Hello,

We build assembly lines and need a motorised transfer shuttle: a low car on floor rails that moves work carriers between our fixed conveyors. It takes a carrier aboard at either end, travels, and hands it on at the other. We expect to make 12 a year. Each works two shifts and moves one carrier a minute, empty return included.

A loaded carrier weighs 1,000 kg. Its flat underside is 640 mm wide and up to 1,800 mm long, with two hard strips let in flush, 80 mm wide and 500 mm apart, on which it must be carried. It may arrive 30 mm off line. The conveyors hand over at 555 mm above the floor, give or take 10 mm from site to site. The two docked positions are 3,160 mm apart. The car should stop within 10 mm of each and must never run more than 100 mm past it. Under the conveyors the space is free up to 300 mm high and 500 mm deep. The car may be 3.3 m long and 1.7 m wide over everything, and weigh 800 kg empty, for our hoist.

People cross the lane and drop screws on it. If the car touches someone, it must stop and never press on a leg with more than 300 N. A fitter must be able to stand aboard beside a carrier, on a strip at least 250 mm wide.

The hall is dry, with a concrete floor and roof steel 3,115 mm above it, within 20 mm. Our cabinet beside the lane holds the controls and gives 400 V three-phase, 1.6 kW. No cable may lie on the floor.

This is a mid-priced machine: cost matters, but safety comes first. We are steel fabricators. Twelve a year pays for no dedicated moulds or dies, and we have no machine that takes a whole welded frame.

Regards,
Line engineering

**Design reasoning**

## What the carrier and the lane ask for

I allow 700 kg for the car, so 1,700 kg moves. With the load central, each wheel carries 1,700 × 9.81 / 4 = 4.2 kN.

Handover is worse. If the station stands slightly low, the whole carrier rests on the car's nose, 1,060 mm from the middle, with axles at ±920 mm. The nearer wheels then take (1,000 × 1,980/1,840 + 350)/2 = 713 kg each, or 7.0 kN.

One carrier a minute leaves 15 s for each of two handovers and two crossings.

## Choices that shape the car

| Question | Taken | Rejected, and why |
|---|---|---|
| Moving the carrier | Two driven chains, 500 mm apart, under the hard strips | Driven rollers: at 100 mm pitch the bed needs 21, each with two bearings; the chains need eight idlers |
| Supply | Cables on trolleys under the roof, towed by a mast | Battery: about 0.3 kW mean for 16 h is 4.8 kWh, or 160 kg of lead at 30 Wh/kg even if fully drained. Floor cable chain: forbidden |
| Steering | Plain wheels, two rollers in a groove beside one rail | Flanged wheels on both rails: they need a close gauge in two large weldments |
| Touching a person | Sprung hoop, 347 mm deep | Foam 150 mm deep: squeezes about 90 mm, less than the stopping distance. Scanner: the station fills its field at docking |
| End of travel | Hydraulic absorbers | Springs: a third more peak force, and they throw the car back |

The conveyor sits 100 mm off the chassis' middle. That leaves 305 mm between the guide and the deck's edge for the fitter, and room for the upright travel motor.

## A frame that need not be machined

The chassis is 2,200 × 1,300 mm, of 180 × 60 × 6 box beams round two folded 8 mm girders. Welding distortion is absorbed in the details:

- The bearing units are self-aligning, so a pad may sit slightly out of square.
- The axles have 3 mm of float at each bearing, and grub screws fix them.
- The torque bracket and the bed's legs have slots.
- The 50 mm wheels run on 60 mm bars, with 5 mm spare each side, while the 52 mm guide rollers have 2 mm of play in their 54 mm groove.

Sweeps run 3 mm above the rails and the groove floor, ahead of wheels and rollers.

## Travel drive

A 750 W, 1,400 rpm brake motor gives 5.1 N m. Through a 25:1 worm and 160 mm wheels the speed is 469 mm/s, and the push is 5.1 × 25 × 0.78 / 0.08 = 1,240 N. Rolling at 2% takes 330 N; accelerating 1,700 kg at 0.5 m/s² takes 850 N.

The wheel stands 99 mm outside the bearing's centre. On the 40 mm seat, 4.2 kN gives 66 MPa rolling, and 7.0 kN gives 110 MPa during a bad handover. Braking adds the torque arm's pull: 200 N m / 0.115 m = 1.7 kN, 241 mm outside the bearing's centre, or up to 65 MPa more. The 35 mm wheel seat, with its shoulder and keyway, isn't worked out yet; the axle's fatigue strength must be checked there and at the bearing before release.

A two-piece clamp coupling joins the reducer's stub to the axle. With the near deck, the motor's cable, the coupling's guard and cap and the torque bracket's two bolts off, the gearmotor lifts straight out; the wheels stay.

## Conveyor

The same motor with 30:1 gives 5.1 × 30 × 0.74 = 113 N m at the cross shaft and 185 mm/s at the chains. With 0.14 for friction, the load asks 9,810 × 0.14 × 0.038 = 52 N m.

The top run rolls on a polyethylene ridge. The noses are about 2,120 mm apart, so an 1,800 mm carrier stands wholly aboard. Lead-ins cut into the guides accept 640 mm carriers 34 mm off line. Slots in the legs set the bed 15 mm up or down.

## Stopping at the dock, and past it

From 500 mm before the dock the car slows to a creep of 100 mm/s. Slow sensors lose their signal over a floor flag, so a broken lead slows the car. A second flag, 300 to 200 mm before the dock, lets the safety controller time the creep.

A floor cam opens a positively opened limit switch 20 mm past the dock. The absorbers are met at 40 mm and the solid stops at 89 mm.

At full speed with the drive still pushing, the energy is 187 J of motion, about 27 J in the rotor and 1,860 N × 49 mm = 91 J of push: 305 J. Two absorbers take 152 J each, of the 304 J that 49 mm of stroke gives. Peak force is about 1.5 × 152 / 0.049 = 4.7 kN each.

## Touching a leg

The hoop is 80 × 1 mm spring steel, held by two cords to switches that open on pull or slack. The 8 N m brake holds the wheels back with 8 × 25 / 0.08 = 2,500 N, if the two driven ones grip at 0.3, so 214 J takes 86 mm. Adding 25 mm to trip the switch and 19 mm while the brake closes gives 130 mm of the hoop's 347. The safety controller and contactors add 0.47 mm for each millisecond of their delay, still to be counted here and in the force on the leg.

## Pieces and how they are made

| Family | Material | Process, and what it asks |
|---|---|---|
| Chassis beams, mast, bearers, saddles | S235 box | Sawn, mitred, welded; vents in closed tubes |
| Girders, chain beams, legs, guides | S235, 3 to 8 mm | Laser and brake; constant thickness, open folds |
| Decks, centre cover | Galvanised DX51D, 3 mm | Punched and embossed; decks folded |
| Axles, shafts | C45 | Turned from both ends, keyed; ground seats |
| Wheel centres | C45 | Turned and broached; polyurethane tread cast on outside |
| Rails, stop blocks | S235 flat | Sawn and drilled |
| Torque bracket and lug | S355, 10 mm | Laser, welded |
| Wear strips, return shoes | HDPE | Sawn, milled and drilled |
| Hoops | Spring steel | Rolled flatter than they sit, so that they pull on the cords |

At 12 a year nothing repays a mould. Motors, reducers, bearings, chains, sprockets, absorbers, switches and the cable trolleys are bought.

## Cables

Two power cables and one 25-core control cable hang from the trolleys and run down inside the mast to a terminal box. Sensors and switches plug into it by M12 sockets. The mast's tow pin lies in an upright slot, so roof track and floor rails may differ in height. Slotted hangers take up 25 mm either way in the roof.

## Building and servicing it

1. Weld and paint the frames. Each drive plate is welded to its chain beam before the bearers join the two.
2. Fit the axle sets from below, then the travel gearmotor from above.
3. Build the conveyor on a bench and lower it into its legs.
4. Dowel and anchor the rails, set flags, cams and absorbers, then lift on the car and bolt up the mast.

Jack screws tension the chains. The primary chain's case comes off on the car.

## Check against the brief

The model doesn't yet have the changes required below before release: it still has the treads rated for 650 kg, the noses held by friction alone and the hoop's elbows as they were.

| Target | Verdict |
|---|---|
| 1,000 kg | Met when travelling, 425 kg a wheel. Missed at handover unless the bed is set level: a low station puts 713 kg on treads rated for 650. Before release, treads must be fitted that bear this and what an off-line carrier and the car's uneven weight add, and the braking distance worked out again for their grip. The noses miss too: 4.9 kN on each puts 4.9 × 140 / 50 = 13.7 kN on its nearer M10 bolt, where friction holds about 6 kN, so they must be packed against the chain beams' flanges |
| Carrier size, 30 mm off line | Met: 34 mm |
| 555 ± 10 mm | Met: 555.7 nominal, ± 15 |
| One carrier a minute | Met by calculation: about 46 s |
| Two shifts a day | Not shown: the life of treads, bearings and chains has to be calculated |
| Docks 3,160 mm apart | Met: 3,240 mm of travel between the absorbers, less 40 mm at each end |
| Stop within 10 mm | To be tested; there is no encoder |
| Overrun 100 mm | Met: 89 mm. One absorber alone would be just past its limit |
| Space under conveyors | Met: hoop 190 mm high; it reaches about 450 mm past the docked chassis at full overrun. The conveyors themselves must end 130 mm off the docked chassis, or an overrun strikes them |
| 3.3 × 1.7 m | Met: 2.91 × 1.49 m |
| 800 kg empty | About 700 kg estimated; to be weighed. Four lifting eyes, one at each corner, let it hang level; hung from one end it would tip. The slings hang upright from a spreader frame, as sloping ones would press on the guides and the travel motor; the hoist bears that frame too. Before a lift the mast comes off, and so do the travel motor's cable and its gland, which stand over one eye |
| 300 N on a leg | Within the chassis' width about 240 N estimated, to be tested. Missed at the hoop's elbows: 400 N or more for a trapped leg, so before release the elbows must be reshaped, and tested to stay within 300 N too |
| Standing strip 250 mm | Met: 305 mm |
| 400 V, 1.6 kW | Met at about 1.1 kW, if the cabinet never runs both drives together |
| No floor cable; roof 3,115 ± 20 mm | Met: ± 25 mm |
| 12 a year, no dies or frame machining | Met: the frames' holes are made before welding, and slots and float take up its distortion |
| Screws dropped on the lane | Sweeps push them ahead, down to 3 mm; to be tested |
| Mid-priced | Not costed: bought parts and shop hours are still to be priced |

design.py (build123d, millimetres) builds the pieces and their assembly, and ends with product, the parts list, where each made piece names the folder of its shop programs. Its other words: bodies: what moves as one, the first standing still; joins: how the copies of a body hold; joints: a tree, each at 0 in the pose drawn; lifts_off: kept on by its weight, or free to be pulled out; stops: copies that meet at the end of a range; loops: pins that close a linkage; couples: gears, screws, belts and cables; followers: pushed along until they touch; cables: drawn only; order: each copy with the way it comes from, and how far; show: about six seconds of the product at work; stands: false if it is held, hung or bolted down; mounted: what a wall, door or bench holds; along: threaded on before the wire is fixed; carries: the load of its use; yearly: how many are made in a year; spec: the ratings, loads, sizes and flows of such a product; drives: what moves each axis; tools: tool points with their payload; unit: two parts of one bought reducer or screw. Part 1 of 6:

FILE: design.py
"""Rail-guided transfer shuttle with a two-strand chain conveyor, hoop bumpers and a festoon mast.

y runs along the rails, x across them toward the mast. A size named ..._U is measured sideways from the lane's middle line.
"""

import math
from collections import namedtuple
from functools import cache

from build123d import *
from build123d.topology import SkipClean


# ---- Track
LANE_X = 100  # middle line of rails and conveyor
GAUGE = 770
RAIL_LENGTH, RAIL_END_Y = 3000, 1550  # one module; two are laid
BAR_W, BAR_H = 60, 20
STRIP_T, GUIDE_STRIP_W, PLAIN_STRIP_W = 5, 200, 130  # base strips
GROOVE_W, KEEPER_W = 54, 20  # 2 wider than the guide roller, for the welding
PLUG_WELD_D, PLUG_WELD_PITCH = 14, 300  # the groove's bars are welded from below, so that no bead lies in it
DOWEL_D, DOWEL_L, DOWEL_HOLE = 10, 40, 10.2  # each bar is dowelled to that of the next module
GAUGE_TIE_W, GAUGE_TIE_OFF = 80, 380
ANCHOR_D, ANCHOR_EDGE, ANCHOR_PITCH = 11, 18, 900
RAIL_Z = STRIP_T + BAR_H
TRAVEL_ON, TRAVEL_BACK = 40, 3200  # from the dock to where the buffers are met
STOP_W, STOP_H, STOP_LENGTH, STOP_MOUTH = 50, 55, 60, 0.5  # low enough for the bumper to pass over
BUFFER_D, BUFFER_L, BUFFER_STROKE = 33, 108, 50  # industrial shock absorber M33 x 1.5
BUFFER_END_D, BUFFER_NOSE, BUFFER_TAIL, BUFFER_FLATS, BUFFER_FLATS_L = 30, 3, 13.2, 24.4, 10  # its plain ends, and the spanner flats on its tail
BUFFER_ROD_D, BUFFER_ROD_IN, BUFFER_NECK = 9.5, 19, 3  # the neck stays out of the body at full stroke
BUFFER_HEAD_D, BUFFER_HEAD_H, BUFFER_HEAD_CHAMFER, BUFFER_Z = 25, 12, 3.6, 58  # the whole face meets the flat of the end beam
BUFFER_NUT_D, BUFFER_NUT_H, BUFFER_NUT_SLOT, BUFFER_NUT_SLOTS = 40, 6.5, (1.5, 5), 4  # slots for a hook spanner: deep, wide
BUFFER_SPARE = 1  # stroke that is left when the end beam lies on the stop blocks
OVERRUN = BUFFER_STROKE - BUFFER_SPARE
BUFFER_SETBACK = BUFFER_SPARE + BUFFER_NECK + BUFFER_HEAD_H  # of its body, behind the stop block's face
FLAG_W, FLAG_H, FLAG_LENGTH, SLOW_FLAG_LENGTH, FLAG_SLOT, FLAG_SLOT_IN = 80, 15, 100, 600, 27, 25
SLOW_BEFORE, CHECK_BEFORE, STOP_BEFORE = 500, 300, 5  # from a dock to the first edge of each of its flags
LIMIT_BEYOND = 20  # from a dock to where its final limit switch opens
CAM_W, CAM_T, CAM_H, CAM_RAMP, CAM_FOOT, CAM_TOP, CAM_ANCHORS = 90, 5, 30, 45, 70, 70, 60  # lifts the switch's roller, and reaches past its lever at the solid stop

# ---- Chassis
LENGTH, WIDTH = 2200, 1300
BEAM_H, BEAM_W, BEAM_R = 180, 60, 8
BEAM_T = 6
SKIRT_Z = 40
FRAME_Z = SKIRT_Z + BEAM_H
BEAM_Z = SKIRT_Z + BEAM_H / 2
INSIDE_X, INSIDE_Y = WIDTH / 2 - BEAM_W, LENGTH / 2 - BEAM_W
GIRDER_U, GIRDER_T, GIRDER_R, GIRDER_H, GIRDER_FLANGE = 322, 8, 10, 190, 98
HORN_W = 56  # slot through which an axle comes up
PAD_W, PAD_H, PAD_T = 170, 150, 15
CROSS_W, CROSS_T, CROSS_R, CROSS_Z = 60, 5, 8, 170
CROSS_YS = (-680, 20, 390)
TRAY_W, TRAY_H, TRAY_T, TRAY_U, TRAY_Y, CROSS_TRAY_Y, TIE_SLOT, TIE_SLOT_PITCH = 80, 18, 2, 255, 880, 910, (12, 4), 150  # cable ways
TRAY_Z = CROSS_Z + CROSS_W / 2
BOSS_D, BOSS_H = 40, 30
EYE_X, EYE_Y = WIDTH / 2 - BEAM_W / 2, LENGTH / 2 - BEAM_W / 2
EYE_D, EYE_SHANK, EYE_COLLAR, EYE_OUTER, EYE_INNER, EYE_H = 16, 27, 35, 63, 35, 62  # DIN 580 M16
EYE_TURN = -40

# ---- Decks
DECK_Z, DECK_T, DECK_R, DECK_SKIRT, DECK_HOLE = 260, 3, 3, 39, 7.5
DECK_X, DECK_Y = 630, 1046
WALK_X, WALK_NEAR_Y, WALK_FAR_Y = -283, -750, 780
SEAM = 12
MOTOR_BAY_X, MOTOR_BAY_Y = -360, -880
MAST_BAY_X, MAST_BAY_Y = 480, -820
WELL_Y = 650
TREAD_PITCH, TREAD_L, TREAD_W, TREAD_H = 50, 30, 6, 2
POST_D, POST_H = 20, DECK_Z - DECK_T - FRAME_Z
RIM_POST_X, GIRDER_POST_U = 610, 405
WALK_POSTS = [(x, y) for x in (-RIM_POST_X, LANE_X - GIRDER_POST_U) for y in (-715, 15, 745)]
NEAR_POSTS = [(-RIM_POST_X, -820), (LANE_X - GIRDER_POST_U, -900), (LANE_X + GIRDER_POST_U, -1010), (RIM_POST_X, -860)]
FAR_POSTS = [(-RIM_POST_X, 830), (-RIM_POST_X, 1005), (LANE_X - GIRDER_POST_U, 920), (LANE_X + GIRDER_POST_U, 920), (RIM_POST_X, 690), (RIM_POST_X, 1005)]

# ---- Running gear
WHEEL_D, WHEEL_W, RIM_D, HUB_D, HUB_L = 160, 50, 130, 70, 22
AXLE_Y, AXLE_Z = 920, RAIL_Z + WHEEL_D / 2
AXLE_D, AXLE_BAR_D, WHEEL_BORE = 40, 45, 35
SLIP = 0.01  # taken off a ground seat: h6
AXLE_FLOAT = 3  # between shoulder and bearing, for the welding of the frame; the grub screws locate the axle
WHEEL_U = GAUGE / 2 - WHEEL_W / 2
HUB_END_U = WHEEL_U + WHEEL_W + HUB_L
AXLE_END_U = HUB_END_U - 1  # the end washer draws the wheel against its shoulder
AXLE_KEY, AXLE_KEY_U = (10, 8, 50, 5), 396  # DIN 6885: width, height, length, depth in the shaft
COUPLING_D, COUPLING_L, COUPLING_GAP, COUPLING_KEY = 67, 95, 1, (10, 8, 36, 5)  # clamps the reducer's stub to the drive axle, so that the gearmotor lifts out
COUPLING_SCREW_OFF, COUPLING_SCREW_PITCH, COUPLING_SEAT, COUPLING_WELL_D = 24, 24, 8, 14
COUPLING_U = HUB_END_U + COUPLING_L / 2
Unit = namedtuple("Unit", "side bolts hole flange hub_d hub_h middle bore seat ring_l ring_short outer_w ring_d grub grub_in")
UCF208 = Unit(130, 102, 16, 16, 100, 36, 21, 40, 80, 49, 19, 21, 52, 8, 8)
UCFL206 = Unit(148, 117, 16, 14, 80, 31, 18, 30, 62, 38, 16, 19, 40, 6, 5)
BEARING_U = GIRDER_U - PAD_T
SHOULDER_U = BEARING_U - (UCF208.middle - UCF208.ring_short + UCF208.ring_l) - AXLE_FLOAT
GROOVE_X = LANE_X - GAUGE / 2 - BAR_W / 2 - GROOVE_W / 2
ROLLER_D, ROLLER_W, ROLLER_STUD, ROLLER_STUD_L, ROLLER_Z, ROLLER_IN = 52, 24, 20, 41, 9, 52  # KR52
ROLLER_THREAD_L, ROLLER_BOSS_D, ROLLER_BOSS_H, ROLLER_NUT_H = 21, 36, 15, 10  # bracket and boss hold the whole plain shank
ROLLER_BRACKET_W, ROLLER_BRACKET_T, ROLLER_BRACKET_R, ROLLER_BRACKET_H, ROLLER_BRACKET_L = 48, 8, 10, 162, 63
ROLLER_BOLT_ZS, ROLLER_PAD_W, ROLLER_PAD_H, ROLLER_PAD_T = (120, 178), 50, 96, 15
SWEEP_W, SWEEP_T, SWEEP_GAP, SWEEP_TOP_Z, SWEEP_SCREW_Z, SWEEP_SCREWS = 58, 4, 3, 94, 80, 26
SENSOR_U, SENSOR_BOLT_ZS = 130, (110, 138)  # limit switch, slow sensor and docking sensor stand so far apart
SENSOR_PLATE_W, SENSOR_PLATE_T, SENSOR_PLATE_Z, SENSOR_PLATE_H, SENSOR_PLATE_L, SENSOR_IN = 40, 4, 56, 94, 62, 42
SENSOR_D, SENSOR_L, SENSOR_Z, SENSOR_NUT_AF, SENSOR_NUT_H, PLUG_D, PLUG_L = 18, 60, FLAG_H + 4, 24, 4, 14, 36
FINAL_U, FINAL_Z, FINAL_W, FINAL_D, FINAL_H, FINAL_HEAD_H = 190, 68, 40, 38, 116, 36  # final limit switch, head down; z of its lever's shaft
FINAL_SCREWS, FINAL_SCREW_RISE = (30, 60), 58  # EN 50041
LEVER_L, LEVER_W, LEVER_T, LEVER_GAP, LEVER_SHAFT_D, LEVER_ROLLER_D, LEVER_ROLLER_W = 45, 14, 6, 2, 8, 20, 10
LEVER_TRIP, LEVER_SWING = 20, 75  # degrees; the contacts are forced open from 35, and the cam turns the lever by 52

# ---- Gearmotors: a size 63 worm reducer and an IEC 80 B14 brake motor on each axis
WORM_CENTRES, CASE, CASE_W, CASE_FACE_W, CASE_FACE_D, WORM_TUBE_D, INPUT_H = 63, 144, 86, 106, 112, 76, 150
OUTPUT_D, OUTPUT_HUB_D, OUTPUT_L, OUTPUT_KEY = 25, 45, 112, (8, 7, 50, 4)
WORM_D, WORM_BEARING_D, WORM_ROOM, WORM_WHEEL_D, WORM_WHEEL_W = 32, 47, 90, 93, 28
FACE_PCD, FOOT_HOLES = 95, (60, 90)
FLANGE_D, FLANGE_T, FLANGE_PCD, SPIGOT_D, SPIGOT_H = 160, 12, 130, 110, 3
MOTOR_SHAFT_D, MOTOR_SHAFT_L, MOTOR_CORE_D, MOTOR_FIN_D, MOTOR_FINS, STATOR_D, ROTOR_D, MOTOR_FIT = 19, 40, 126, 148, 28, 118, 70, 0.03
Motor = namedtuple("Motor", "fins_h shield_d shield_h cover_d cover_h crown box")
TRAVEL_MOTOR = Motor(193, 178, 243, 172, 398, 20, (60, 100, 192, 120, 146))  # box: deep, wide, long, out, up
CONVEYOR_MOTOR = Motor(150, 158, 180, 154, 290, 0, (44, 90, 90, 98, 85))
CROWN_PLUG_D, CROWN_PLUG_H, CROWN_HOLE = 32, 6, 25
TRAVEL_RATIO, CONVEYOR_RATIO = 25, 30
MOTOR_X = -500
END_WASHER_D, END_WASHER_T = 45, 6
ARM_T, ARM_EYE, ARM_HALF, ARM_EYE_R = 8, (-82, 80), 62, 33  # torque arm
COUPLING_GUARD_R, COUPLING_GUARD_L, COUPLING_GUARD_DEPTH, COUPLING_GUARD_TAB, COUPLING_GUARD_BOLTS = 38, 104, 58, (48, 36), (26, 64)
BUSH_D, BUSH_BORE, BUSH_L, BUSH_SLEEVE_D, BUSH_SLEEVE_L, BUSH_TIGHT, BUSH_HOUSING_D = 40, 16, 40, 22, 45, 0.08, 50
TORQUE_T, TORQUE_BOLT_XS, TORQUE_BOLT_Y, TORQUE_LUG_W = 10, (-530, -380), -1074, 56
TORQUE_SLOT, THREAD_BOSS_D, THREAD_BOSS_L = 17, 20, 25
ARM_X = MOTOR_X + CASE_FACE_W / 2
TORQUE_LUG_X = ARM_X + (BUSH_L + BUSH_SLEEVE_L) / 2

# ---- Conveyor
LEG_U, LEG_Y, LEG_W, LEG_FLANGE, LEG_T, LEG_R, LEG_TOP = 355, 535, 130, 40, 5, 6, 510
LEG_SLOT_ZS, LEG_SLOT = (340, 470), (43, 13)
FOOT_W, FOOT_L, FOOT_T, FOOT_U, FOOT_BOLT_U, FOOT_BOLTS = 76, 210, 10, 343, 362, 170
LEG_Z = FRAME_Z + FOOT_T
TIE_W, TIE_H, TIE_T, TIE_R = 50, 30, 3, 5
HANGER_W, HANGER_T, HANGER_EDGE = 100, 12, 25
SADDLE_W, SADDLE_H, SADDLE_T, SADDLE_R = 80, 50, 4, 6
WEB_U, BED_Z, BED_H, BED_W, BED_T, BED_R, BED_LIP, BED_FOOT, BED_Y = 224, 435, 100, 56, 5, 5, 45, 40, 1015
BED_TOP = BED_Z + BED_H
BEARER_W, BEARER_H, BEARER_T, BEARER_R, BEARER_YS = 40, 80, 6, 9, (-720, -330, 330, 720)  # deep, so that the chain beams can't twist
COVER_Z, COVER_W, COVER_YS, COVER_SCREW_U = 540, 456, (-980, 1010), 190
COVER_SLOT, COVER_SLOT_YS = (160, 12), (-880, 30, 910)
STRAND_U = 250
STRIP_W, STRIP_H, STRIP_FLOOR, STRIP_CHANNEL, STRIP_Y, STRIP_SCREW_YS = 39, 10, 4.5, 21, 1005, range(-950, 951, 190)
RIDGE_W, RIDGE_H = 9, 8.3  # the chain's rollers run on the ridge; its plates clear the floor by 1.5
STRIP_OUT, STRIP_SCREW_OFF = 23, 16.8  # the screws stand in the outer shoulder, beside the chain
PITCH, CHAIN_ROLLER, CHAIN_INSIDE, CHAIN_INNER_W, CHAIN_H, CHAIN_PLATE = 15.875, 10.16, 9.65, 13.28, 14.7, 1.6  # ISO 606 10B-1
TEETH, TOOTH_W, TIP_D, SPROCKET_HUB_D, SPROCKET_L = 15, 9.1, 83, 57, 30
PITCH_R = PITCH / 2 / math.sin(math.pi / TEETH)
IDLER_BORE, IDLER_W, IDLER_RING_D = 16, 18, 26
NOSE_Y, NOSE_Z = 1060, BED_TOP + RIDGE_H + CHAIN_ROLLER / 2 - PITCH_R
DRIVE_Y, DRIVE_Z = -130, 392
SNUB_DY, SNUB_Z, NOTCH_W, NOTCH_R = 82, 462, 300, 2
NOTCH_H = BED_T + BED_R + NOTCH_R
STRAND_LINKS, PRIMARY_LINKS = 296, 60
SHAFT_D, SHAFT_KEY, SHAFT_COLLAR_D = 30, (8, 7, 25, 4), 35
DRIVE_PLATE_T, DRIVE_PLATE_LAP, DRIVE_PLATE_ZS, DRIVE_SLOT_W = 8, 20, (333, 405, 515), 38
DRIVE_PLATE_W = NOTCH_W + 2 * DRIVE_PLATE_LAP  # it bridges the chain beam's notch, and its end welds lie where the beam is whole
MOTOR_PLATE_W, MOTOR_PLATE_T = 230, 10
REDUCER_X, PRIMARY_X, REDUCER_JACK_OFF = 60, 170, 32
REDUCER_Z = BED_Z - MOTOR_PLATE_T - CASE / 2
REDUCER_Y = DRIVE_Y + math.sqrt(((PRIMARY_LINKS - TEETH) / 2 * PITCH) ** 2 - (DRIVE_Z - REDUCER_Z) ** 2)
CHAIN_CASE_X, CHAIN_CASE_ROOM, CHAIN_CASE_DEPTH, CHAIN_CASE_GAP, CHAIN_HOOD_H, REDUCER_SLIDE = 203, 58, 54, 3, 46, 16
CHAIN_CASE_EAR, CHAIN_CASE_BOLT_OUT, CHAIN_CASE_BOLTS = (90, 32), 21, 60
BACK_EAR, BACK_EAR_OFF, BACK_BOLT_OUT, BACK_BOLTS = (70, 28), -73, 17, 40
HOOD_BOLTS, HOOD_BOLT_RISE, SLOT_COVER_W, SLOT_COVER_T = 84, 38, 72, 3
NOSE_T, NOSE_BLOCK, NOSE_BLOCK_L, NOSE_BOLT_YS, NOSE_BOLT_DZ = 6, 30, 100, (-140, -90), -4
NOSE_OUTLINE = [(-172, -64, 4), (-20, -64, 15), (48, -14, 20), (48, 32, 25), (-32, 32, 4), (-32, 14, 3), (-172, 14, 4)]
CLAMP_BAR_T, CLAMP_BAR_L, TAKE_UP = 15, 90, 20
LUG_W, LUG_T, JACK_OUT, JACK_L, JACK_GAP = 24, 12, 10, 50, 20
GUIDE_T, GUIDE_R, GUIDE_YS = 3, 3, (-1000, 1020)
GUIDE_SHELF_Z, GUIDE_SHELF_U, GUIDE_TOP_Z, GUIDE_SLOPE, GUIDE_U, GUIDE_EDGE_Z = 546, 332, 572, 45, 425, 522
GUIDE_BOLT_Z, GUIDE_BOLT_YS, GUIDE_HOLE_U, GUIDE_HOLE_YS = 508, (-830, -400, 60, 430, 800), 392, (-800, -750)
LEAD_IN_L, LEAD_IN_FROM, LEAD_IN_TO = 150, 3, 32  # cut from the slope at both ends: a carrier 640 wide is led in from 35 aside
GUARD_T, GUARD_R, GUARD_Z, GUARD_BOTTOM_W, GUARD_TAPER, GUARD_SIDE_H = 2, 2, 335, 86, 12, 73
GUARD_GAP, GUARD_TONGUE_H = 2, 25  # the guards stand so far off the drive plate and its bolts; a tongue shuts the plate's slot
GUARD_EAR_W, GUARD_EAR_ZS, GUARD_BOLTS = 220, (470, 522), 180
SNUB_GUARD_W, SNUB_GUARD_Z, SNUB_GUARD_MOUTH, SNUB_GUARD_SILL_Z = 296, 410, 120, 478  # its end walls are notched down to 12 under the chain
SHOE_L, SHOE_W, SHOE_H, SHOE_BEVEL, SHOE_BOLTS = 80, 25, 48, (16, 4), 40  # a shoe carries each slack return run into the snub guard
BRACKET_T, BRACKET_BOLT_Z = 6, 542
BRACKET_OUTLINES = {-1: [(-824, 460, 4), (-824, 532, 4), (-840, 532, 3), (-840, 634, 4), (-920, 634, 4), (-920, 724, 4), (-964, 724, 4), (-964, 706, 3), (-1004, 706, 10), (-1004, 678, 3), (-1076, 678, 24), (-1076, 596, 8), (-960, 596, 4), (-960, 525, 4),
                         (-896, 525, 3), (-896, 460, 4)],
                    1: [(-922, 525, 4), (-922, 660, 10), (-962, 660, 4), (-962, 718, 4), (-1008, 718, 4), (-1008, 574, 4), (-1120, 574, 14), (-1120, 525, 14)]}
BRACKET_BOLT_YS = {-1: (-865, -935), 1: (-940, -985)}
SPARE_SPOT = (-873, 617)  # a bolt closes a spare tapped hole of the walk side bracket
REFLECTOR_D, REFLECTOR_T, REFLECTOR_SPOTS = 44, 8, {-1: (-986, 692), 1: (-1076, 550)}
ANGLE_W, ANGLE_T, ANGLE_Z, ANGLE_H, ANGLE_YS, ANGLE_BOLT_ZS = 28, 3, 524, 236, {-1: -1040, 1: 1015}, (535, 554)
HOOD_W, HOOD_D, HOOD_H, HOOD_T, HOOD_R = 58, 46, 74, 2, 2
CELL_D, CELL_W, CELL_H, CELL_SCREWS, CELL_Z, CELL_OUT, LOW_CELL = 36, 18, 52, 30, 735, 15, (-940, 622)
REFLECTOR_ARM_OUTLINE = [(870, 562, 4), (870, 466, 10), (1140, 466, 4), (1140, 500, 4), (970, 500, 6), (970, 562, 4)]
REFLECTOR_ARM_SLOT, REFLECTOR_ARM_SLOT_Y = (110, 7), 1030
REFLECTOR_ARM_BOLT_YS, REFLECTOR_POST_Y, REFLECTOR_POST_W, REFLECTOR_POST_ZS, REFLECTOR_POST_BOLT_Z = (890, 950), 1115, 50, (466, 748), 483

# ---- Mast
MAST_X, MAST_Y, MAST_W, MAST_D, MAST_R = 615, -550, 80, 50, 6
MAST_T = 4
MAST_KNEE_Z, MAST_TOP_Z, MAST_BEND = 2440, 2785, 40
STAY_Y, STAY_W, STAY_KNEE_Z, STAY_BEND, RUNG_Z = -715, 70, 1265, 45, 828
MAST_PAD_X, MAST_PAD_Y, MAST_PAD_W, MAST_PAD_L, MAST_PAD_T, MAST_FOOT_T = 568, -630, 160, 366, 15, 12
MAST_BOLTS = [(x, y) for x in (-50, 47) for y in (-156, 0, 156)]
MAST_Z = FRAME_Z + MAST_PAD_T + MAST_FOOT_T
TOW_Y = MAST_Y + (MAST_TOP_Z - MAST_KNEE_Z) * math.tan(math.radians(MAST_BEND))
CAP_W, CAP_L, CAP_T, TOW_PIN_D, TOW_PIN_L = 60, 120, 6, 20, 150
TOW_Z = MAST_TOP_Z + CAP_T + TOW_PIN_D / 2
TOW_SLOT, TOW_RIM, TOW_PLATE_T = (110, 22), 16, 6  # the pin lies across the track in an upright slot: the track may run 45 high or low, and 35 to either side
PORT_D, PORT_PITCH, UPPER_PORT_Z, LOWER_PORT_Z = 20, 36, 2325, 280
POST_PLUG_D, POST_PLUG_Z = 12, 770  # a plugged hole under the rung
GROMMET_WALL, GROMMET_LIP, GROMMET_BARB = 2.5, 2, 0.7
SOUNDER, SOUNDER_Z, SOUNDER_SCREWS = (165, 70, 90), 1660, 190
STOP_BOX, STOP_BOX_H, STOP_SCREWS, STOP_HEAD_D, STOP_TALL = 68, 53, (40, 54), 40, 92
WALK_STOP = (-860, 495)  # a second stop button faces the walkway and the aisle
HAND_HOLE = (60, 30)  # in the foot, through which the cables are drawn down the post
MAST_CLIP_Y, MAST_CLIP_ZS = -538, (520, 720, 1000, 1300)

# ---- Festoon
TRACK_X, TRACK_Z, TRACK_W, TRACK_T, TRACK_SLOT, TRACK_YS = 685, 2880, 50, 3, 16, (-3700, 2730)
HANGER_YS, DROP_W, DROP_H, DROP_T = (1300, -100, -1500, -2900), 90, 180, 8
DROP_BOLT_Z, DROP_BOLTS, DROP_EDGE, DROP_SET = 145, 44, 18, 25  # slots let each hanger be set so far up or down
CLAMP_YS, TROLLEY_YS, TOW_TROLLEY_Y = (2600, 1490), (1175, 940, 745, 560, 390, 225, 60), -95
SADDLE_Z, CABLE_SADDLE_R, CABLE_SADDLE_W, TROLLEY_L, TROLLEY_WHEEL_D = 2805, 36, 56, 96, 30
YOKE_W, YOKE_T, YOKE_RISE = 24, 6, 57  # the bar over a saddle
GRIP_T, GRIP_SQUEEZE, GRIP_SCREWS, GRIP_SCREW_L = 6, 0.5, 44, 10  # a pad, which two screws in that bar press onto the cables
FESTOON_D, FESTOON_PITCH, LOOP_Z, FEED_LOOP_Z = 13, 16, 2190, 2360
SUPPLY_GLAND_PITCH, SUPPLY_GLAND_Y = 45, -25
SUPPLY_BOX, SUPPLY_BOX_R, SUPPLY_BOX_Y, SUPPLY_BOX_Z, SUPPLY_LID_H = (340, 150, 260), 20, 2670, 2390, 25
SUPPLY_WALL, SUPPLY_SCREW_IN, SUPPLY_TERMINALS, SUPPLY_POLES = 6, 16, (198, 50, 50), 33
STRAP_W, STRAP_T, STRAP_X, STRAP_Y = 40, 5, 60, 35

# ---- Bumpers
BUMPER_Z, BUMPER_H, BAND_H = 144, 92, 80  # the trim passes 18 over the stop blocks, and 7 with the hoop's sag and the tyres loaded
BAND_T = 1  # spring steel, which keeps its pull on the cords and gives way to a leg
CORNER_X, CORNER_OUT, CORNER_T, CORNER_LEAF, CORNER_BOLT_IN, CORNER_BOLTS = 628, 13, 5, 60, 44, 56
BAND_SPLAY, BAND_START, BAND_STRAIGHT, BAND_R, BAND_FRONT_R, BAND_BETWEEN = 45, 20, 102, 122, 280, 10
BAND_FREE = (-4, -30)  # elbows and front bends are formed so much flatter: let go, the front stands 81 further out. It pulls each cord with 13 N
CLAMP_FROM, CLAMP_TO, CLAMP_T, CLAMP_SCREWS = 18, 96, 5, [(s, z) for s in (36, 78) for z in (-24, 24)]
TRIM_W, TRIM_H = 14, 16
CORD_D, CORD_X, CORD_U, CORD_HOLE, NIPPLE_D, NIPPLE_L, NIPPLE_SPIGOT = 2, 350, 252, 5, 12, 10, 2
CORD_GUIDE_D, CORD_GUIDE_L, CORD_PORT_D = 10, 10, 16
SWITCH_W, SWITCH_L, SWITCH_IN, SWITCH_SCREWS, SWITCH_SCREW_IN = 31, 62, 28, 20, 14
PLUNGER_D, PLUNGER_OUT, PLUNGER_STROKE = 6, 16, 4  # its contacts open 3 to either side: within 25 of push on the band, or if a cord breaks
SHELF_W, SHELF_T, SHELF_H, SHELF_L, SHELF_BOLT_ZS = 32, 4, 50, 86, (90, 110)

# ---- Terminal box and junction board
BOX_X, BOX_Y, BOX_W, BOX_L, BOX_H, BOX_T, BOX_GUSSET, LID_T, LID_RIM = 560, -225, 150, 400, 118, 1.5, (16, 3), 2, 9
SEALING_WASHER = (6.4, 18, 1.6)  # between each blind-tapped post and the floor of the box
BOX_Z = FRAME_Z + POST_H + SEALING_WASHER[2]
BOX_POSTS = [(x, BOX_Y + dy) for x in (LANE_X + GIRDER_POST_U, RIM_POST_X) for dy in (-150, 150)]
PANEL_W, PANEL_L, PANEL_T, STANDOFF_D, STANDOFF_L = 130, 360, 2, 4.2, 12
BOARD_W, BOARD_L, BOARD_T, BOARD_R, BOARD_X, BOARD_Y = 110, 220, 1.6, 2, 559, -140
BOARD_SPOTS = [(x, y) for x in (-50, 50) for y in (-100, -38, 24, 86)] + [(0, -81)]
HEADER_X, HEADER_Y, HEADER_PITCH, HEADER_H, TRUNK_Y, BRAKE_HEADER_X, BRAKE_HEADER_Y = 39, -48, 16.5, 7, -70, 30, -100
SOCKET_D, SOCKET_AF, SOCKET_H, SOCKET_THREAD_L, SOCKET_NUT, FIELD_PLUG_D, FIELD_PLUG_L = 16, 20, 4, 12, (19, 3), 18, 46  # M12 A-coded, in M16 x 1.5
SOCKET_Y, SOCKET_PITCH, SOCKET_ZS, MAST_SOCKET_XS = -45, 28, (300, 332), (560, 532)  # y of the last socket of each row
BOARD_Z = BOX_Z + BOX_T + STANDOFF_L
ENTRY_Z = 283
POWER_STRIP, POWER_STRIP_Y, POWER_POLES, POWER_ENTRY_YS = (104, 20, 16), -330, 10, (-286, -252)
EARTH_BAR, EARTH_BAR_X, EARTH_BAR_Y, EARTH_WAYS, WAY_PITCH = (96, 8, 10), 558, -380, 10, 8
STUD_L, STUD_COLLAR_D, STUD_COLLAR_H, BOX_STUD, LID_STUD, STUD_NOTCH = 16, 14, 2, (590, -404), (530, -330), (70, 24)  # M6 earth studs; the mounting plate is notched round that of the box
FLANGE_NUT_D, FLANGE_NUT_T, FLANGE_NUT_H = 14.2, 1.1, 6  # DIN 6923 M6
LEAD_D, MOTOR_CABLE_D, EARTH_D, CORE_D, EARTH_ENTRY_YS = 5, 10, 4, 2.5, (-350, -372, -394)
Gland = namedtuple("Gland", "d af hex_h h cable nut")
GLAND, SMALL_GLAND = Gland(20, 25, 6.5, 27, FESTOON_D, (26, 6)), Gland(12, 15, 4, 22, EARTH_D, (17, 5))
MOTOR_GLAND = GLAND._replace(cable=MOTOR_CABLE_D)
FINE_PITCH, GLAND_THREAD_L = 1.5, 8
CLIP_W, CLIP_WALL, CLIP_T, CLIP_OFF = 15, 2.6, 2.2, 14.5
TAG_D, TAG_T, TAG_REACH, TAG_SLEEVE_D = 12, 0.8, 21.5, 4.9  # ring terminal M6
BED_EARTH_U, FRAME_EARTH_Y, MAST_EARTH = 200, -290, (-8, 156)

# ---- Standard fasteners: across flats, head height, nut height
HEX = {5: (8, 3.5, 4.7), 6: (10, 4, 5.2), 8: (13, 5.3, 6.8), 10: (16, 6.4, 8.4), 12: (18, 7.5, 10.8), 14: (21, 8.8, 12.8), 16: (24, 10, 14.8), 20: (30, 12.5, 18)}
COARSE = {3: 0.5, 4: 0.7, 5: 0.8, 6: 1, 8: 1.25, 10: 1.5, 12: 1.75, 14: 2, 16: 2, 20: 2.5}
CLEAR = {3: 3.4, 4: 4.5, 5: 5.5, 6: 6.6, 8: 9, 10: 11, 12: 13.5, 14: 15.5, 16: 16.5}
WASHER = {6: (6.4, 12, 1.6), 8: (8.4, 16, 1.6), 10: (10.5, 20, 2), 12: (13, 24, 2.5)}
LOCK_NUT_H, LOCK_WASHER = {6: 7, 10: 11.4, 12: 14.4, 14: 17, 16: 19.6}, (10.2, 18.1, 2.2)  # ISO 7040; DIN 127 M10
CLINCH_D, CLINCH_H, CLINCH_HOLE, CLINCH_SHANK = 11, 4, 8.7, 0.9  # M6
SUNK_D, SUNK_H = 8.96, 2.48  # ISO 10642 M4
MOUTH, CENTRE_D = 1, 8  # lead-in of a bore; centre hole of a shaft

ON, UNDER = (Align.CENTER, Align.CENTER, Align.MIN), (Align.CENTER, Align.CENTER, Align.MAX)
PX, NX, PY, NY, PZ, NZ = (1, 0, 0), (-1, 0, 0), (0, 1, 0), (0, -1, 0), (0, 0, 1), (0, 0, -1)
SIDES = (-1, 1)  # walkway side and mast side; near end and far end
Bore = namedtuple("Bore", "at along d depth kind", defaults=["drill"])  # kind: drill, blind, tap, blind tap, fine tap, ream or sink


# ---------------------------------------------------------------- Shapes that many pieces share

def at(x, y, z, up=PZ, across=None):
    """A place whose z points along up, and its x along across."""
    return Plane((x, y, z), across or (PZ if up[0] and up[1] else PY if up[0] else PX), up).location


def tap_drill(d):
    return round(d - COARSE.get(d, 0), 1)


def pilot_depth(d, depth):
    return depth + 3 * COARSE[d]


def drill(bores):
    """Cuts a list of holes into the piece in hand."""
    for bore in bores:
        with Locations(at(*bore.at, bore.along)):
            Cylinder(bore.d / 2, bore.depth, align=ON, mode=Mode.SUBTRACT)
            if bore.kind == "sink":
                Cone(SUNK_D / 2, bore.d / 2, (SUNK_D - bore.d) / 2, align=ON, mode=Mode.SUBTRACT)
            if bore.kind in ("blind", "blind tap"):
                pilot, depth = (bore.d, bore.depth) if bore.kind == "blind" else (tap_drill(bore.d), pilot_depth(bore.d, bore.depth))
                Cylinder(pilot / 2, depth, align=ON, mode=Mode.SUBTRACT)
                with Locations((0, 0, depth)):
                    Cone(pilot / 2, 0, 0.3 * pilot, align=ON, mode=Mode.SUBTRACT)


def outline(corners):
    """A face through corners (x, y) or (x, y, radius)."""
    face = Face(Wire.make_polygon([c[:2] for c in corners]))
    face = face if face.normal_at().Z > 0 else -face
    for x, y, *radius in corners:
        if radius and radius[0]:
            face = face.fillet_2d(radius[0], [face.vertices().sort_by_distance((x, y, 0))[0]])
    return face


def folded(line, t, r):
    """The section of sheet of thickness t, lying left of a line of corners, with inside radius r or a corner's own."""
    points = [Vector(p[:2]) for p in line]
    ways = [(b - a).normalized() for a, b in zip(points, points[1:])]
    right, left = [], []
    for k, point in enumerate(points):
        before, after = ways[max(k - 1, 0)], ways[min(k, len(ways) - 1)]
        turn, inner = before.cross(after).Z, line[k][2] if len(line[k]) > 2 else r
        across = point + Vector(0, 0, 1).cross(before + after) * (t / (1 + before.dot(after)))
        bent = abs(turn) > 1e-6
        right.append((point.X, point.Y, bent * (inner + t * (turn > 0))))
        left.append((across.X, across.Y, bent * (inner + t * (turn < 0))))
    return outline(right + left[::-1])


def skirt(a, b, t, r, depth):
    """A flange folded down from the edge a to b of a plate that lies on z = 0, left of that edge; depth from the plate's top."""
    a, way = Vector(a), (Vector(b) - Vector(a))
    plane = Plane(a, way.cross(Vector(PZ)), -way)
    arcs = [Edge.make_circle(radius, Plane((0, -r, 0)), 0, 90) for radius in (r, r + t)]
    legs = Wire.make_polygon([(r, -r), (r, t - depth), (r + t, t - depth), (r + t, -r)], close=False)
    face = Face(Wire([*arcs, *legs.edges(), Edge.make_line((0, 0), (0, t))]))
    return Solid.extrude(plane * face, way)


Tube = namedtuple("Tube", "w h wall r length start end", defaults=[0, 0])  # w along y, h along z, mitres in degrees


def sawn(tube, bores=()):
    """A length of box section, or of flat bar if it has no wall, along x about its middle."""
    with BuildPart() as piece:
        with BuildSketch(Plane.YZ):
            if tube.wall:
                RectangleRounded(tube.w, tube.h, tube.r)
                RectangleRounded(tube.w - 2 * tube.wall, tube.h - 2 * tube.wall, tube.r - tube.wall, mode=Mode.SUBTRACT)
            else:
                Rectangle(tube.w, tube.h)
        extrude(amount=tube.length / 2 + tube.w, both=True)
        for way, mitre in ((-1, tube.start), (1, tube.end)):
            split(bisect_by=Plane((way * tube.length / 2, 0, 0), z_dir=(-way, way * math.tan(math.radians(mitre)), 0)))
        drill(bores)
    return piece.part


def plate(face, t, holes=(), slots=(), bores=()):
    """A flat blank on z = 0, with cut holes (x, y, d), cut slots (x, y, length, width, angle) and drilled bores."""
    with BuildPart() as piece:
        with BuildSketch():
            add(face)
            for x, y, d in holes:
                with Locations((x, y)):
                    Circle(d / 2, mode=Mode.SUBTRACT)
            for x, y, length, width, angle in slots:
                with Locations((x, y)):
                    SlotOverall(length, width, rotation=angle, mode=Mode.SUBTRACT)
        extrude(amount=t)
        drill(bores)
    return piece.part


def oblong(w, h, r, x=0, y=0):
    return outline([(x + i * w / 2, y + j * h / 2, r) for i, j in ((-1, -1), (1, -1), (1, 1), (-1, 1))])


def taps(spots, d, t):
    """Tapped holes down through a plate of thickness t."""
    return [Bore((x, y, t), NZ, d, t, "tap") for x, y in spots]


def square(pitch):
    """Four holes at 45 degrees on a bolt circle."""
    return [(i * pitch / math.sqrt(8), j * pitch / math.sqrt(8)) for i in SIDES for j in SIDES]


Round = namedtuple("Round", "steps bore tapped lead ends", defaults=[0, 0, 0.5, 1])  # steps: (diameter, length) from z = 0 up; tapped: how deep, from the top, or from both if ends is 2


def turned(shape):
    """A stepped round piece on z, with lead-in chamfers at both ends."""
    with BuildPart() as piece:
        z = 0
        for d, length in shape.steps:
            with Locations((0, 0, z)):
                Cylinder(d / 2, length, align=ON)
            z += length
        ends = piece.edges().filter_by(GeomType.CIRCLE).group_by(Axis.Z)
        chamfer(ends[0] + ends[-1], shape.lead)
        if shape.bore:
            kind = "blind tap" if 0 < shape.tapped < z else "drill"
            drill([Bore((0, 0, z), NZ, shape.bore, shape.tapped or z, kind), Bore((0, 0, 0), PZ, shape.bore, shape.tapped, kind)][:shape.ends])
        for mouth in [at(0, 0, z, NZ), at(0, 0, 0)][:2 if shape.bore > 25 else bool(shape.tapped) * shape.ends]:
            with Locations(mouth):
                Cone(shape.bore / 2 + MOUTH, shape.bore / 2, MOUTH, align=ON, mode=Mode.SUBTRACT)
    return piece.part


def keyway(key, d, z):
    """The pocket for a parallel key in the +x side of a shaft on z."""
    width, height, length, depth = key
    with BuildPart() as pocket:
        with BuildSketch(Plane.YZ.offset(d / 2 - depth)):
            with Locations((0, z)):
                SlotOverall(length, width, rotation=90)
        extrude(amount=height)
    return pocket.part


def key_top(key, d):
    """From the axis to the floor of a hub's keyway."""
    return d / 2 - key[3] + key[1] + 0.3


# ---------------------------------------------------------------- Standard parts

@cache
def make_bolt(d, length):
    with BuildPart() as bolt:
        with BuildSketch():
            RegularPolygon(HEX[d][0] / 2, 6, major_radius=False)
        extrude(amount=HEX[d][1])
        Cylinder(d / 2, length, align=UNDER)
        chamfer(bolt.edges().sort_by(Axis.Z)[0], 0.6)
    return bolt.part


@cache
def make_nut(d, af=None, height=None):
    with BuildPart() as nut:
        with BuildSketch():
            RegularPolygon((af or HEX[d][0]) / 2, 6, major_radius=False)
            Circle(d / 2, mode=Mode.SUBTRACT)
        extrude(amount=height or HEX[d][2])
    return nut.part


@cache
def make_lock_nut(d):
    with BuildPart() as nut:
        add(make_nut(d))
        add(make_washer(d, 0.9 * HEX[d][0], LOCK_NUT_H[d]))
    return nut.part


@cache
def make_clinch_nut():
    with BuildPart() as nut:
        Cylinder(CLINCH_D / 2, CLINCH_H, align=ON)
        Cylinder(CLINCH_HOLE / 2, CLINCH_SHANK, align=UNDER)
        Cylinder(3, 4 * CLINCH_H, mode=Mode.SUBTRACT)
    return nut.part


@cache
def make_washer(bore, d, t):
    with BuildPart() as washer:
        Cylinder(d / 2, t, align=ON)
        Cylinder(bore / 2, t, align=ON, mode=Mode.SUBTRACT)
    return washer.part


@cache
def make_screw(head, d, length):
    """A socket screw with a "cap", "button" or "sunk" head, or a "set" screw."""
    top = {"cap": d, "button": 0.55 * d}.get(head, 0)
    with BuildPart() as screw:
        Cylinder(d / 2, length, align=UNDER)
        chamfer(screw.edges().sort_by(Axis.Z)[0], 0.1 * d)
        if head == "cap":
            Cylinder({3: 5.5, 4: 7, 5: 8.5, 6: 10, 8: 13}[d] / 2, top, align=ON)
        elif head == "button":
            Cylinder(0.875 * d, top, align=ON)
            fillet(screw.edges().sort_by(Axis.Z)[-1], 0.45 * d)
        elif head == "sunk":
            Cone(d / 2, SUNK_D / 2, SUNK_H, align=UNDER)
        with BuildSketch(Plane.XY.offset(top)):
            RegularPolygon(0.25 * d if head == "set" else 0.33 * d, 6, major_radius=False)
        extrude(amount=-0.4 * d, mode=Mode.SUBTRACT)
    return screw.part


@cache
def make_key(key):
    width, height, length, _ = key
    with BuildPart() as piece:
        with BuildSketch():
            SlotOverall(length, width)
        extrude(amount=height)
    return piece.part


def make_eye_bolt():
    wire = (EYE_OUTER - EYE_INNER) / 2
    with BuildPart() as eye:
        Cylinder(EYE_D / 2, EYE_SHANK, align=UNDER)
        Cylinder(EYE_COLLAR / 2, 5, align=ON)
        with Locations((0, 0, 5)):
            Cone(EYE_COLLAR / 2 - 0.5, 4, 7, align=ON)
        with Locations(at(0, 0, EYE_H - EYE_OUTER / 2 + 1, PY)):
            Torus((EYE_OUTER - wire) / 2, wire / 2)
    return eye.part


def bearing_bolts(unit):
    half = unit.bolts / 2
    return [(i * half, j * half) for i in SIDES for j in SIDES] if unit is UCF208 else [(-half, 0), (half, 0)]


def make_bearing_housing(unit):
    """Housing and outer ring of a flanged bearing unit, its back on z = 0."""
    ear = (unit.side - unit.bolts) / 2
    with BuildPart() as housing:
        with BuildSketch():
            if unit is UCF208:
                RectangleRounded(unit.side, unit.side, ear)
            else:
                slope = math.asin((unit.hub_d / 2 - ear) / (unit.bolts / 2))
                tip, waist = unit.hub_d / 2 / math.sin(slope), unit.hub_d / 2 / math.cos(slope)
                add(outline([(tip, 0, ear), (0, waist, unit.hub_d / 2), (-tip, 0, ear), (0, -waist, unit.hub_d / 2)]))
            with Locations(*bearing_bolts(unit)):
                Circle(unit.hole / 2, mode=Mode.SUBTRACT)
        extrude(amount=unit.flange)
        with Locations((0, 0, unit.flange)):
            Cone(unit.hub_d / 2 - 2, 0.45 * unit.hub_d, unit.hub_h - unit.flange, align=ON)
        with Locations(at(0, 0, unit.hub_h - 8, PY)):  # grease nipple
            Cylinder(3, unit.hub_d / 2 + 6, align=ON)
        Cylinder(unit.seat / 2, unit.middle - unit.outer_w / 2, align=ON, mode=Mode.SUBTRACT)
        with Locations((0, 0, unit.middle + unit.outer_w / 2)):
            Cylinder(unit.seat / 2, unit.hub_h, align=ON, mode=Mode.SUBTRACT)
        Cylinder(unit.ring_d / 2 + 0.05, unit.hub_h, align=ON, mode=Mode.SUBTRACT)
    return housing.part


def grub_bores(unit):
    ways = [Vector(1, 0).rotate(Axis.Z, angle) for angle in (30, 150)]
    return [Bore(tuple(way * (unit.ring_d / 2) + (0, 0, unit.middle - unit.ring_short + unit.ring_l - unit.grub_in)), tuple(-way), unit.grub, (unit.ring_d - unit.bore) / 2 + 1) for way in ways]


def make_bearing_ring(unit):
    """The inner ring, tapped for two grub screws."""
    with BuildPart() as ring:
        with Locations((0, 0, unit.middle - unit.ring_short)):
            Cylinder(unit.ring_d / 2, unit.ring_l, align=ON)
            Cylinder(unit.bore / 2, unit.ring_l, align=ON, mode=Mode.SUBTRACT)
        drill(grub_bores(unit))
    return ring.part


# ---------------------------------------------------------------- Track

RAIL_BAR = Tube(BAR_W, BAR_H, 0, 0, RAIL_LENGTH)
KEEPER_BAR = Tube(KEEPER_W, BAR_H, 0, 0, RAIL_LENGTH)
GUIDE_STRIP = Tube(GUIDE_STRIP_W, STRIP_T, 0, 0, RAIL_LENGTH)
PLAIN_STRIP = Tube(PLAIN_STRIP_W, STRIP_T, 0, 0, RAIL_LENGTH)
STOP_BLOCK = Tube(STOP_W, STOP_H, 0, 0, STOP_LENGTH)
STOP_BORE_Z = BUFFER_Z - RAIL_Z - STOP_H / 2
STOP_BORES = [Bore((STOP_LENGTH / 2, 0, STOP_BORE_Z), NX, BUFFER_D, STOP_LENGTH, "fine tap")]
DOWEL_BORES = [Bore((way * RAIL_LENGTH / 2, 0, 0), (-way, 0, 0), DOWEL_HOLE, DOWEL_L / 2 + 1, "blind") for way in SIDES]
BAR_XS = [LANE_X - GAUGE / 2, LANE_X + GAUGE / 2, GROOVE_X - GROOVE_W / 2 - KEEPER_W / 2]  # both rails, and the keeper
GUIDE_STRIP_X = (BAR_XS[2] - KEEPER_W / 2 + BAR_XS[0] + BAR_W / 2) / 2
GAUGE_TIE_XS = (GUIDE_STRIP_X + GUIDE_STRIP_W / 2, BAR_XS[1] - PLAIN_STRIP_W / 2)
GAUGE_TIE = Tube(GAUGE_TIE_W, STRIP_T, 0, 0, GAUGE_TIE_XS[1] - GAUGE_TIE_XS[0])


def anchor_bores(strip):
    return [Bore((k * ANCHOR_PITCH, way * (strip.w / 2 - ANCHOR_EDGE), STRIP_T / 2), NZ, ANCHOR_D, STRIP_T) for k in (-1.5, -0.5, 0.5, 1.5) for way in SIDES]


GUIDE_STRIP_BORES = anchor_bores(GUIDE_STRIP) + [Bore(((k + 0.5) * PLUG_WELD_PITCH - RAIL_LENGTH / 2, GUIDE_STRIP_X - x, STRIP_T / 2), NZ, PLUG_WELD_D, STRIP_T)
                                                 for x in BAR_XS[::2] for k in range(RAIL_LENGTH // PLUG_WELD_PITCH)]


def make_rail_bar():
    return sawn(RAIL_BAR, DOWEL_BORES)


def make_keeper_bar():
    return sawn(KEEPER_BAR, DOWEL_BORES)


def make_guide_strip():
    return sawn(GUIDE_STRIP, GUIDE_STRIP_BORES)


def make_plain_strip():
    return sawn(PLAIN_STRIP, anchor_bores(PLAIN_STRIP))


def make_gauge_tie():
    return sawn(GAUGE_TIE)


def make_dowel():
    return turned(Round([(DOWEL_D, DOWEL_L)], lead=1))


def make_stop_block():
    """Tapped M33 x 1.5 for the shock absorber, whose head sinks into the hole; the +x face is the car's fixed stop"""
    with BuildPart() as block:
        add(sawn(STOP_BLOCK, STOP_BORES))
        with Locations(*[at(way * STOP_LENGTH / 2, 0, STOP_BORE_Z, (-way, 0, 0)) for way in SIDES]):
            Cone(BUFFER_D / 2 + STOP_MOUTH, BUFFER_D / 2, STOP_MOUTH, align=ON, mode=Mode.SUBTRACT)
    return block.part


def flag(length):
    """The sensor passes over the origin; the anchors stand beside its path, in slots that set the place."""
    return plate(oblong(FLAG_W, length, 5, x=-FLAG_W / 4), FLAG_H, slots=[(-FLAG_W / 2, way * (length / 2 - FLAG_SLOT_IN), FLAG_SLOT, ANCHOR_D, 90) for way in SIDES])


def make_floor_flag():
    return flag(FLAG_LENGTH)


def make_slow_flag():
    return flag(SLOW_FLAG_LENGTH)

def make_floor_cam():
    """A folded ramp that rises toward +y from the origin; its anchors stand beside the roller's path, in slots that set the place"""
    rise = CAM_H - CAM_T
    run = rise / math.tan(math.radians(CAM_RAMP))
    with BuildPart() as cam:
        with BuildSketch(Plane.YZ):
            add(folded([(-CAM_FOOT, 0), (0, 0), (run, rise), (run + CAM_TOP, rise)], CAM_T, CAM_T))
        extrude(amount=CAM_W / 2, both=True)
        with BuildSketch():
            with Locations((0, -CAM_FOOT / 2 - CAM_T)), GridLocations(CAM_ANCHORS, 0, 2, 1):
                SlotOverall(FLAG_SLOT, ANCHOR_D, rotation=90)
        extrude(amount=CAM_T, mode=Mode.SUBTRACT)
    return cam.part


def make_buffer():
    """The threaded body of a hydraulic shock absorber, its front end on z = 0"""
    with BuildPart() as buffer:
        Cylinder(BUFFER_END_D / 2, BUFFER_L, align=UNDER)
        with Locations((0, 0, -BUFFER_NOSE)):
            Cylinder(BUFFER_D / 2, BUFFER_L - BUFFER_NOSE - BUFFER_TAIL, align=UNDER)
        with Locations((0, 0, -BUFFER_L)), GridLocations(BUFFER_FLATS + BUFFER_D, 0, 2, 1):
            Box(BUFFER_D, BUFFER_D, BUFFER_FLATS_L, align=ON, mode=Mode.SUBTRACT)
        Cylinder(BUFFER_ROD_D / 2 + 0.1, BUFFER_ROD_IN + BUFFER_STROKE + 2, align=UNDER, mode=Mode.SUBTRACT)
    return buffer.part


def make_buffer_rod():
    with BuildPart() as rod:
        with Locations((0, 0, BUFFER_STROKE + BUFFER_NECK)):
            Cylinder(BUFFER_ROD_D / 2, BUFFER_ROD_IN + BUFFER_STROKE + BUFFER_NECK, align=UNDER)
            Cylinder(BUFFER_HEAD_D / 2, BUFFER_HEAD_H, align=ON)
        chamfer(rod.edges().group_by(Axis.Z)[-1], BUFFER_HEAD_CHAMFER)
    return rod.part


def make_buffer_nut():
    """The shock absorber's slotted locking ring"""
    deep, wide = BUFFER_NUT_SLOT
    with BuildPart() as nut:
        add(make_washer(BUFFER_D, BUFFER_NUT_D, BUFFER_NUT_H))
        with PolarLocations(BUFFER_NUT_D / 2, BUFFER_NUT_SLOTS):
            Box(2 * deep, wide, BUFFER_NUT_H, align=ON, mode=Mode.SUBTRACT)
    return nut.part


# ---------------------------------------------------------------- Chassis

FINAL_X = LANE_X - FINAL_U
FINAL_SPOTS = [(i * FINAL_SCREWS[0] / 2, FINAL_SCREW_RISE + j * FINAL_SCREWS[1] / 2) for i in SIDES for j in SIDES]
SIDE_BEAM = Tube(BEAM_W, BEAM_H, BEAM_T, BEAM_R, LENGTH - BEAM_W, 45, -45)
END_BEAMS = {end: Tube(BEAM_W, BEAM_H, BEAM_T, BEAM_R, WIDTH - BEAM_W, -45 * end, 45 * end) for end in SIDES}
CROSS_MEMBER = Tube(CROSS_W, CROSS_W, CROSS_T, CROSS_R, 2 * GIRDER_U)
OUTRIGGERS = {side: CROSS_MEMBER._replace(length=INSIDE_X - side * LANE_X - GIRDER_U - GIRDER_T) for side in SIDES}
EYE_BOSS = Round([(BOSS_D, BOSS_H)], EYE_D, BOSS_H, 1)
DECK_POST = Round([(POST_D, POST_H)], 6, 18)
THREAD_BOSS = Round([(THREAD_BOSS_D, THREAD_BOSS_L)], 10, THREAD_BOSS_L)


def vent(tube):
    return [Bore((0, 0, -tube.h / 2), PZ, 6, tube.wall)]


def end_beam_bores(end):
    def wall(face, x, z, d, kind="drill"):
        return Bore((x, face * BEAM_W / 2, z - BEAM_Z), (0, -face, 0), d, BEAM_T, kind)

    bores = [wall(-end, LANE_X + k * SENSOR_U, z, 6, "tap") for k in (-1, 0, 1) for z in SENSOR_BOLT_ZS]
    bores += [wall(-end, x + way * SWEEP_SCREWS / 2, SWEEP_SCREW_Z, 6, "tap") for x in (*BAR_XS[:2], GROOVE_X) for way in SIDES]
    bores += [wall(-end, FINAL_X + x, FINAL_Z + z, 5, "tap") for x, z in FINAL_SPOTS]
    for side in SIDES:
        cord_x = LANE_X + side * CORD_U
        bores += [wall(end, cord_x, BUMPER_Z, CORD_GUIDE_D, "tap"), wall(-end, cord_x, BUMPER_Z, CORD_PORT_D), *[wall(-end, cord_x, z, 6, "tap") for z in SHELF_BOLT_ZS]]
        bores += [wall(end, side * (CORNER_X - CORNER_BOLT_IN), BUMPER_Z + way * CORNER_BOLTS / 2, 6, "tap") for way in SIDES]
    if end < 0:
        bores += [Bore((x, TORQUE_BOLT_Y + EYE_Y, BEAM_H / 2), NZ, THREAD_BOSS_D + 0.2, BEAM_T) for x in TORQUE_BOLT_XS]
    return bores


def make_side_beam():
    return sawn(SIDE_BEAM)


def make_drive_end_beam():
    return sawn(END_BEAMS[-1], end_beam_bores(-1))


def make_idle_end_beam():
    return sawn(END_BEAMS[1], end_beam_bores(1))


def make_thread_boss():
    """Welded flush into the end beam's top, for a bolt of the torque bracket"""
    return turned(THREAD_BOSS)


ROLLER_PAD_Z = sum(ROLLER_BOLT_ZS) / 2
ROLLER_PAD_BORES = taps([(0, z - ROLLER_PAD_Z) for z in ROLLER_BOLT_ZS], 12, ROLLER_PAD_T)


def make_roller_pad():
    return plate(oblong(ROLLER_PAD_W, ROLLER_PAD_H, 5), ROLLER_PAD_T, bores=ROLLER_PAD_BORES)


def make_cross_member():
    return sawn(CROSS_MEMBER, vent(CROSS_MEMBER))


def make_long_outrigger():
    return sawn(OUTRIGGERS[-1], vent(CROSS_MEMBER))


def make_short_outrigger():
    return sawn(OUTRIGGERS[1], vent(CROSS_MEMBER))


GIRDER_BORES = [Bore((FOOT_BOLT_U - GIRDER_U, end * LEG_Y + way * FOOT_BOLTS / 2, 0), NZ, CLEAR[12], GIRDER_T) for end in SIDES for way in SIDES]
GIRDER_BORES += [Bore((FOOT_BOLT_U - GIRDER_U, FRAME_EARTH_Y, 0), NZ, 6, GIRDER_T, "tap")]


def make_girder():
    """A folded angle; the origin lies on the corner of its inner face and its top."""
    with BuildPart() as girder:
        with BuildSketch(Plane.XZ):
            add(folded([(GIRDER_FLANGE, 0), (0, 0), (0, -GIRDER_H)], GIRDER_T, GIRDER_R))
        extrude(amount=INSIDE_Y, both=True)
        with BuildSketch(Plane.YZ):
            with Locations(*[(end * AXLE_Y, AXLE_Z - FRAME_Z - GIRDER_H / 2) for end in SIDES]):
                SlotCenterToCenter(GIRDER_H, HORN_W, rotation=90)
        extrude(amount=GIRDER_T, mode=Mode.SUBTRACT)
        drill(GIRDER_BORES)
    return girder.part


def tray(length):
    """A shallow channel along y, with slots for cable ties"""
    half = TRAY_W / 2
    with BuildPart() as channel:
        with BuildSketch(Plane.XZ):
            add(folded([(-half, TRAY_H), (-half, 0), (half, 0), (half, TRAY_H)], TRAY_T, TRAY_T))
        extrude(amount=length / 2, both=True)
        with BuildSketch():
            with GridLocations(0.7 * TRAY_W, TIE_SLOT_PITCH, 2, length // TIE_SLOT_PITCH):
                SlotOverall(*TIE_SLOT, rotation=90)
        extrude(amount=TRAY_T, mode=Mode.SUBTRACT)
    return channel.part


def make_cable_tray():
    return tray(2 * TRAY_Y)


def make_cross_tray():
    return tray(2 * GIRDER_U)


PAD_BORES = taps(bearing_bolts(UCF208), 14, PAD_T)


def make_bearing_pad():
    return plate(oblong(PAD_W, PAD_H, 8), PAD_T, slots=[(0, -PAD_H / 2, PAD_H + HORN_W, HORN_W, 90)], bores=PAD_BORES)


def make_eye_boss():
    return turned(EYE_BOSS)


def make_deck_post():
    return turned(DECK_POST)


MAST_PAD_BORES = taps(MAST_BOLTS, 12, MAST_PAD_T)


def make_mast_pad():
    return plate(oblong(MAST_PAD_W, MAST_PAD_L, 8), MAST_PAD_T, bores=MAST_PAD_BORES)


# ---------------------------------------------------------------- Tread plates

Deck = namedtuple("Deck", "centre corners skirts screws slots", defaults=[()])  # corners of the flat top, anticlockwise
BEND = DECK_T + DECK_R
FLAT_X, FLAT_Y = DECK_X - BEND, DECK_Y - BEND


def deck(corners, skirts, screws, slots=()):
    """A deck about its own middle. skirts: (edge, how far short of its end)."""
    xs, ys = zip(*corners)
    cx, cy = (min(xs) + max(xs)) / 2, (min(ys) + max(ys)) / 2
    corners, screws, slots = ([Vector(x - cx, y - cy) for x, y in points] for points in (corners, screws, slots))
    edges = [(corners[k], corners[(k + 1) % len(corners)], short) for k, short in skirts]
    return Deck((cx, cy), corners, [(a, b - (b - a).normalized() * short) for a, b, short in edges], screws, slots)


WALKWAY = deck([(-FLAT_X, WALK_NEAR_Y + BEND), (WALK_X - BEND, WALK_NEAR_Y + BEND), (WALK_X - BEND, WALK_FAR_Y - BEND), (-FLAT_X, WALK_FAR_Y - BEND)], [(0, 0), (1, 0), (2, 0), (3, 0)], WALK_POSTS)
NEAR_DECK = deck([(MOTOR_BAY_X, -FLAT_Y), (FLAT_X, -FLAT_Y), (FLAT_X, MAST_BAY_Y), (MAST_BAY_X, MAST_BAY_Y), (MAST_BAY_X, WALK_NEAR_Y - SEAM - BEND), (-FLAT_X, WALK_NEAR_Y - SEAM - BEND), (-FLAT_X, MOTOR_BAY_Y), (MOTOR_BAY_X, MOTOR_BAY_Y)],
                 [(0, 0), (1, 0), (4, 0), (5, 0)], NEAR_POSTS)
FAR_DECK = deck([(WALK_X + SEAM, WELL_Y + BEND), (FLAT_X, WELL_Y + BEND), (FLAT_X, FLAT_Y), (-FLAT_X, FLAT_Y), (-FLAT_X, WALK_FAR_Y + SEAM + BEND), (WALK_X + SEAM, WALK_FAR_Y + SEAM + BEND)],
                [(0, 0), (1, 0), (2, 0), (3, 0), (4, SEAM)], FAR_POSTS)
COVER_SCREWS = [(LANE_X + side * COVER_SCREW_U, y) for y in BEARER_YS for side in SIDES]
COVER = deck([(LANE_X + side * COVER_W / 2, COVER_YS[end]) for side, end in ((-1, 0), (1, 0), (1, 1), (-1, 1))], [], COVER_SCREWS, [(LANE_X, y) for y in COVER_SLOT_YS])


def treads(panel):
    """(x, y, angle) of each raised bar: a chequer that keeps clear of edges, screws and slots."""
    top, reach, bars = outline([(c.X, c.Y) for c in panel.corners]), TREAD_L / 2 + 8, []
    nx, ny = (int((size - 2 * reach) // TREAD_PITCH) + 1 for size in tuple(top.bounding_box().size)[:2])
    for i in range(nx):
        for j in range(ny):
            p = Vector((i - (nx - 1) / 2) * TREAD_PITCH, (j - (ny - 1) / 2) * TREAD_PITCH)
            inside = all(top.is_inside(p + Vector(a * reach, b * reach)) for a in SIDES for b in SIDES)
            clear = all((p - s).length > reach + 7 for s in panel.screws) and all(abs(p.X - s.X) > reach + COVER_SLOT[1] / 2 or abs(p.Y - s.Y) > reach + COVER_SLOT[0] / 2 for s in panel.slots)
            if inside and clear:
                bars.append((p.X, p.Y, 45 if (i + j) % 2 else -45))
    return bars


def deck_blank(panel):
    """The plate with its holes and skirts."""
    with BuildPart() as piece:
        add(plate(outline([(c.X, c.Y) for c in panel.corners]), DECK_T, [(s.X, s.Y, DECK_HOLE) for s in panel.screws], [(s.X, s.Y, *COVER_SLOT, 90) for s in panel.slots]))
        for a, b in panel.skirts:
            add(skirt(a, b, DECK_T, DECK_R, DECK_SKIRT))
    return piece.part


def tread_plate(panel):
    with BuildPart() as bar:
        with BuildSketch():
            Rectangle(TREAD_L + 2 * TREAD_H, TREAD_W + 2 * TREAD_H)
        extrude(amount=TREAD_H, taper=45)
    bars = treads(panel)
    above, below = ([bar.solid().moved(Location((x, y, z), angle)) for x, y, angle in bars] for z in (DECK_T, 0))
    with SkipClean():
        return Part(deck_blank(panel).solid().fuse(*above).cut(*below).solids())


def make_walkway():
    return tread_plate(WALKWAY)


def make_near_deck():
    return tread_plate(NEAR_DECK)


def make_far_deck():
    return tread_plate(FAR_DECK)
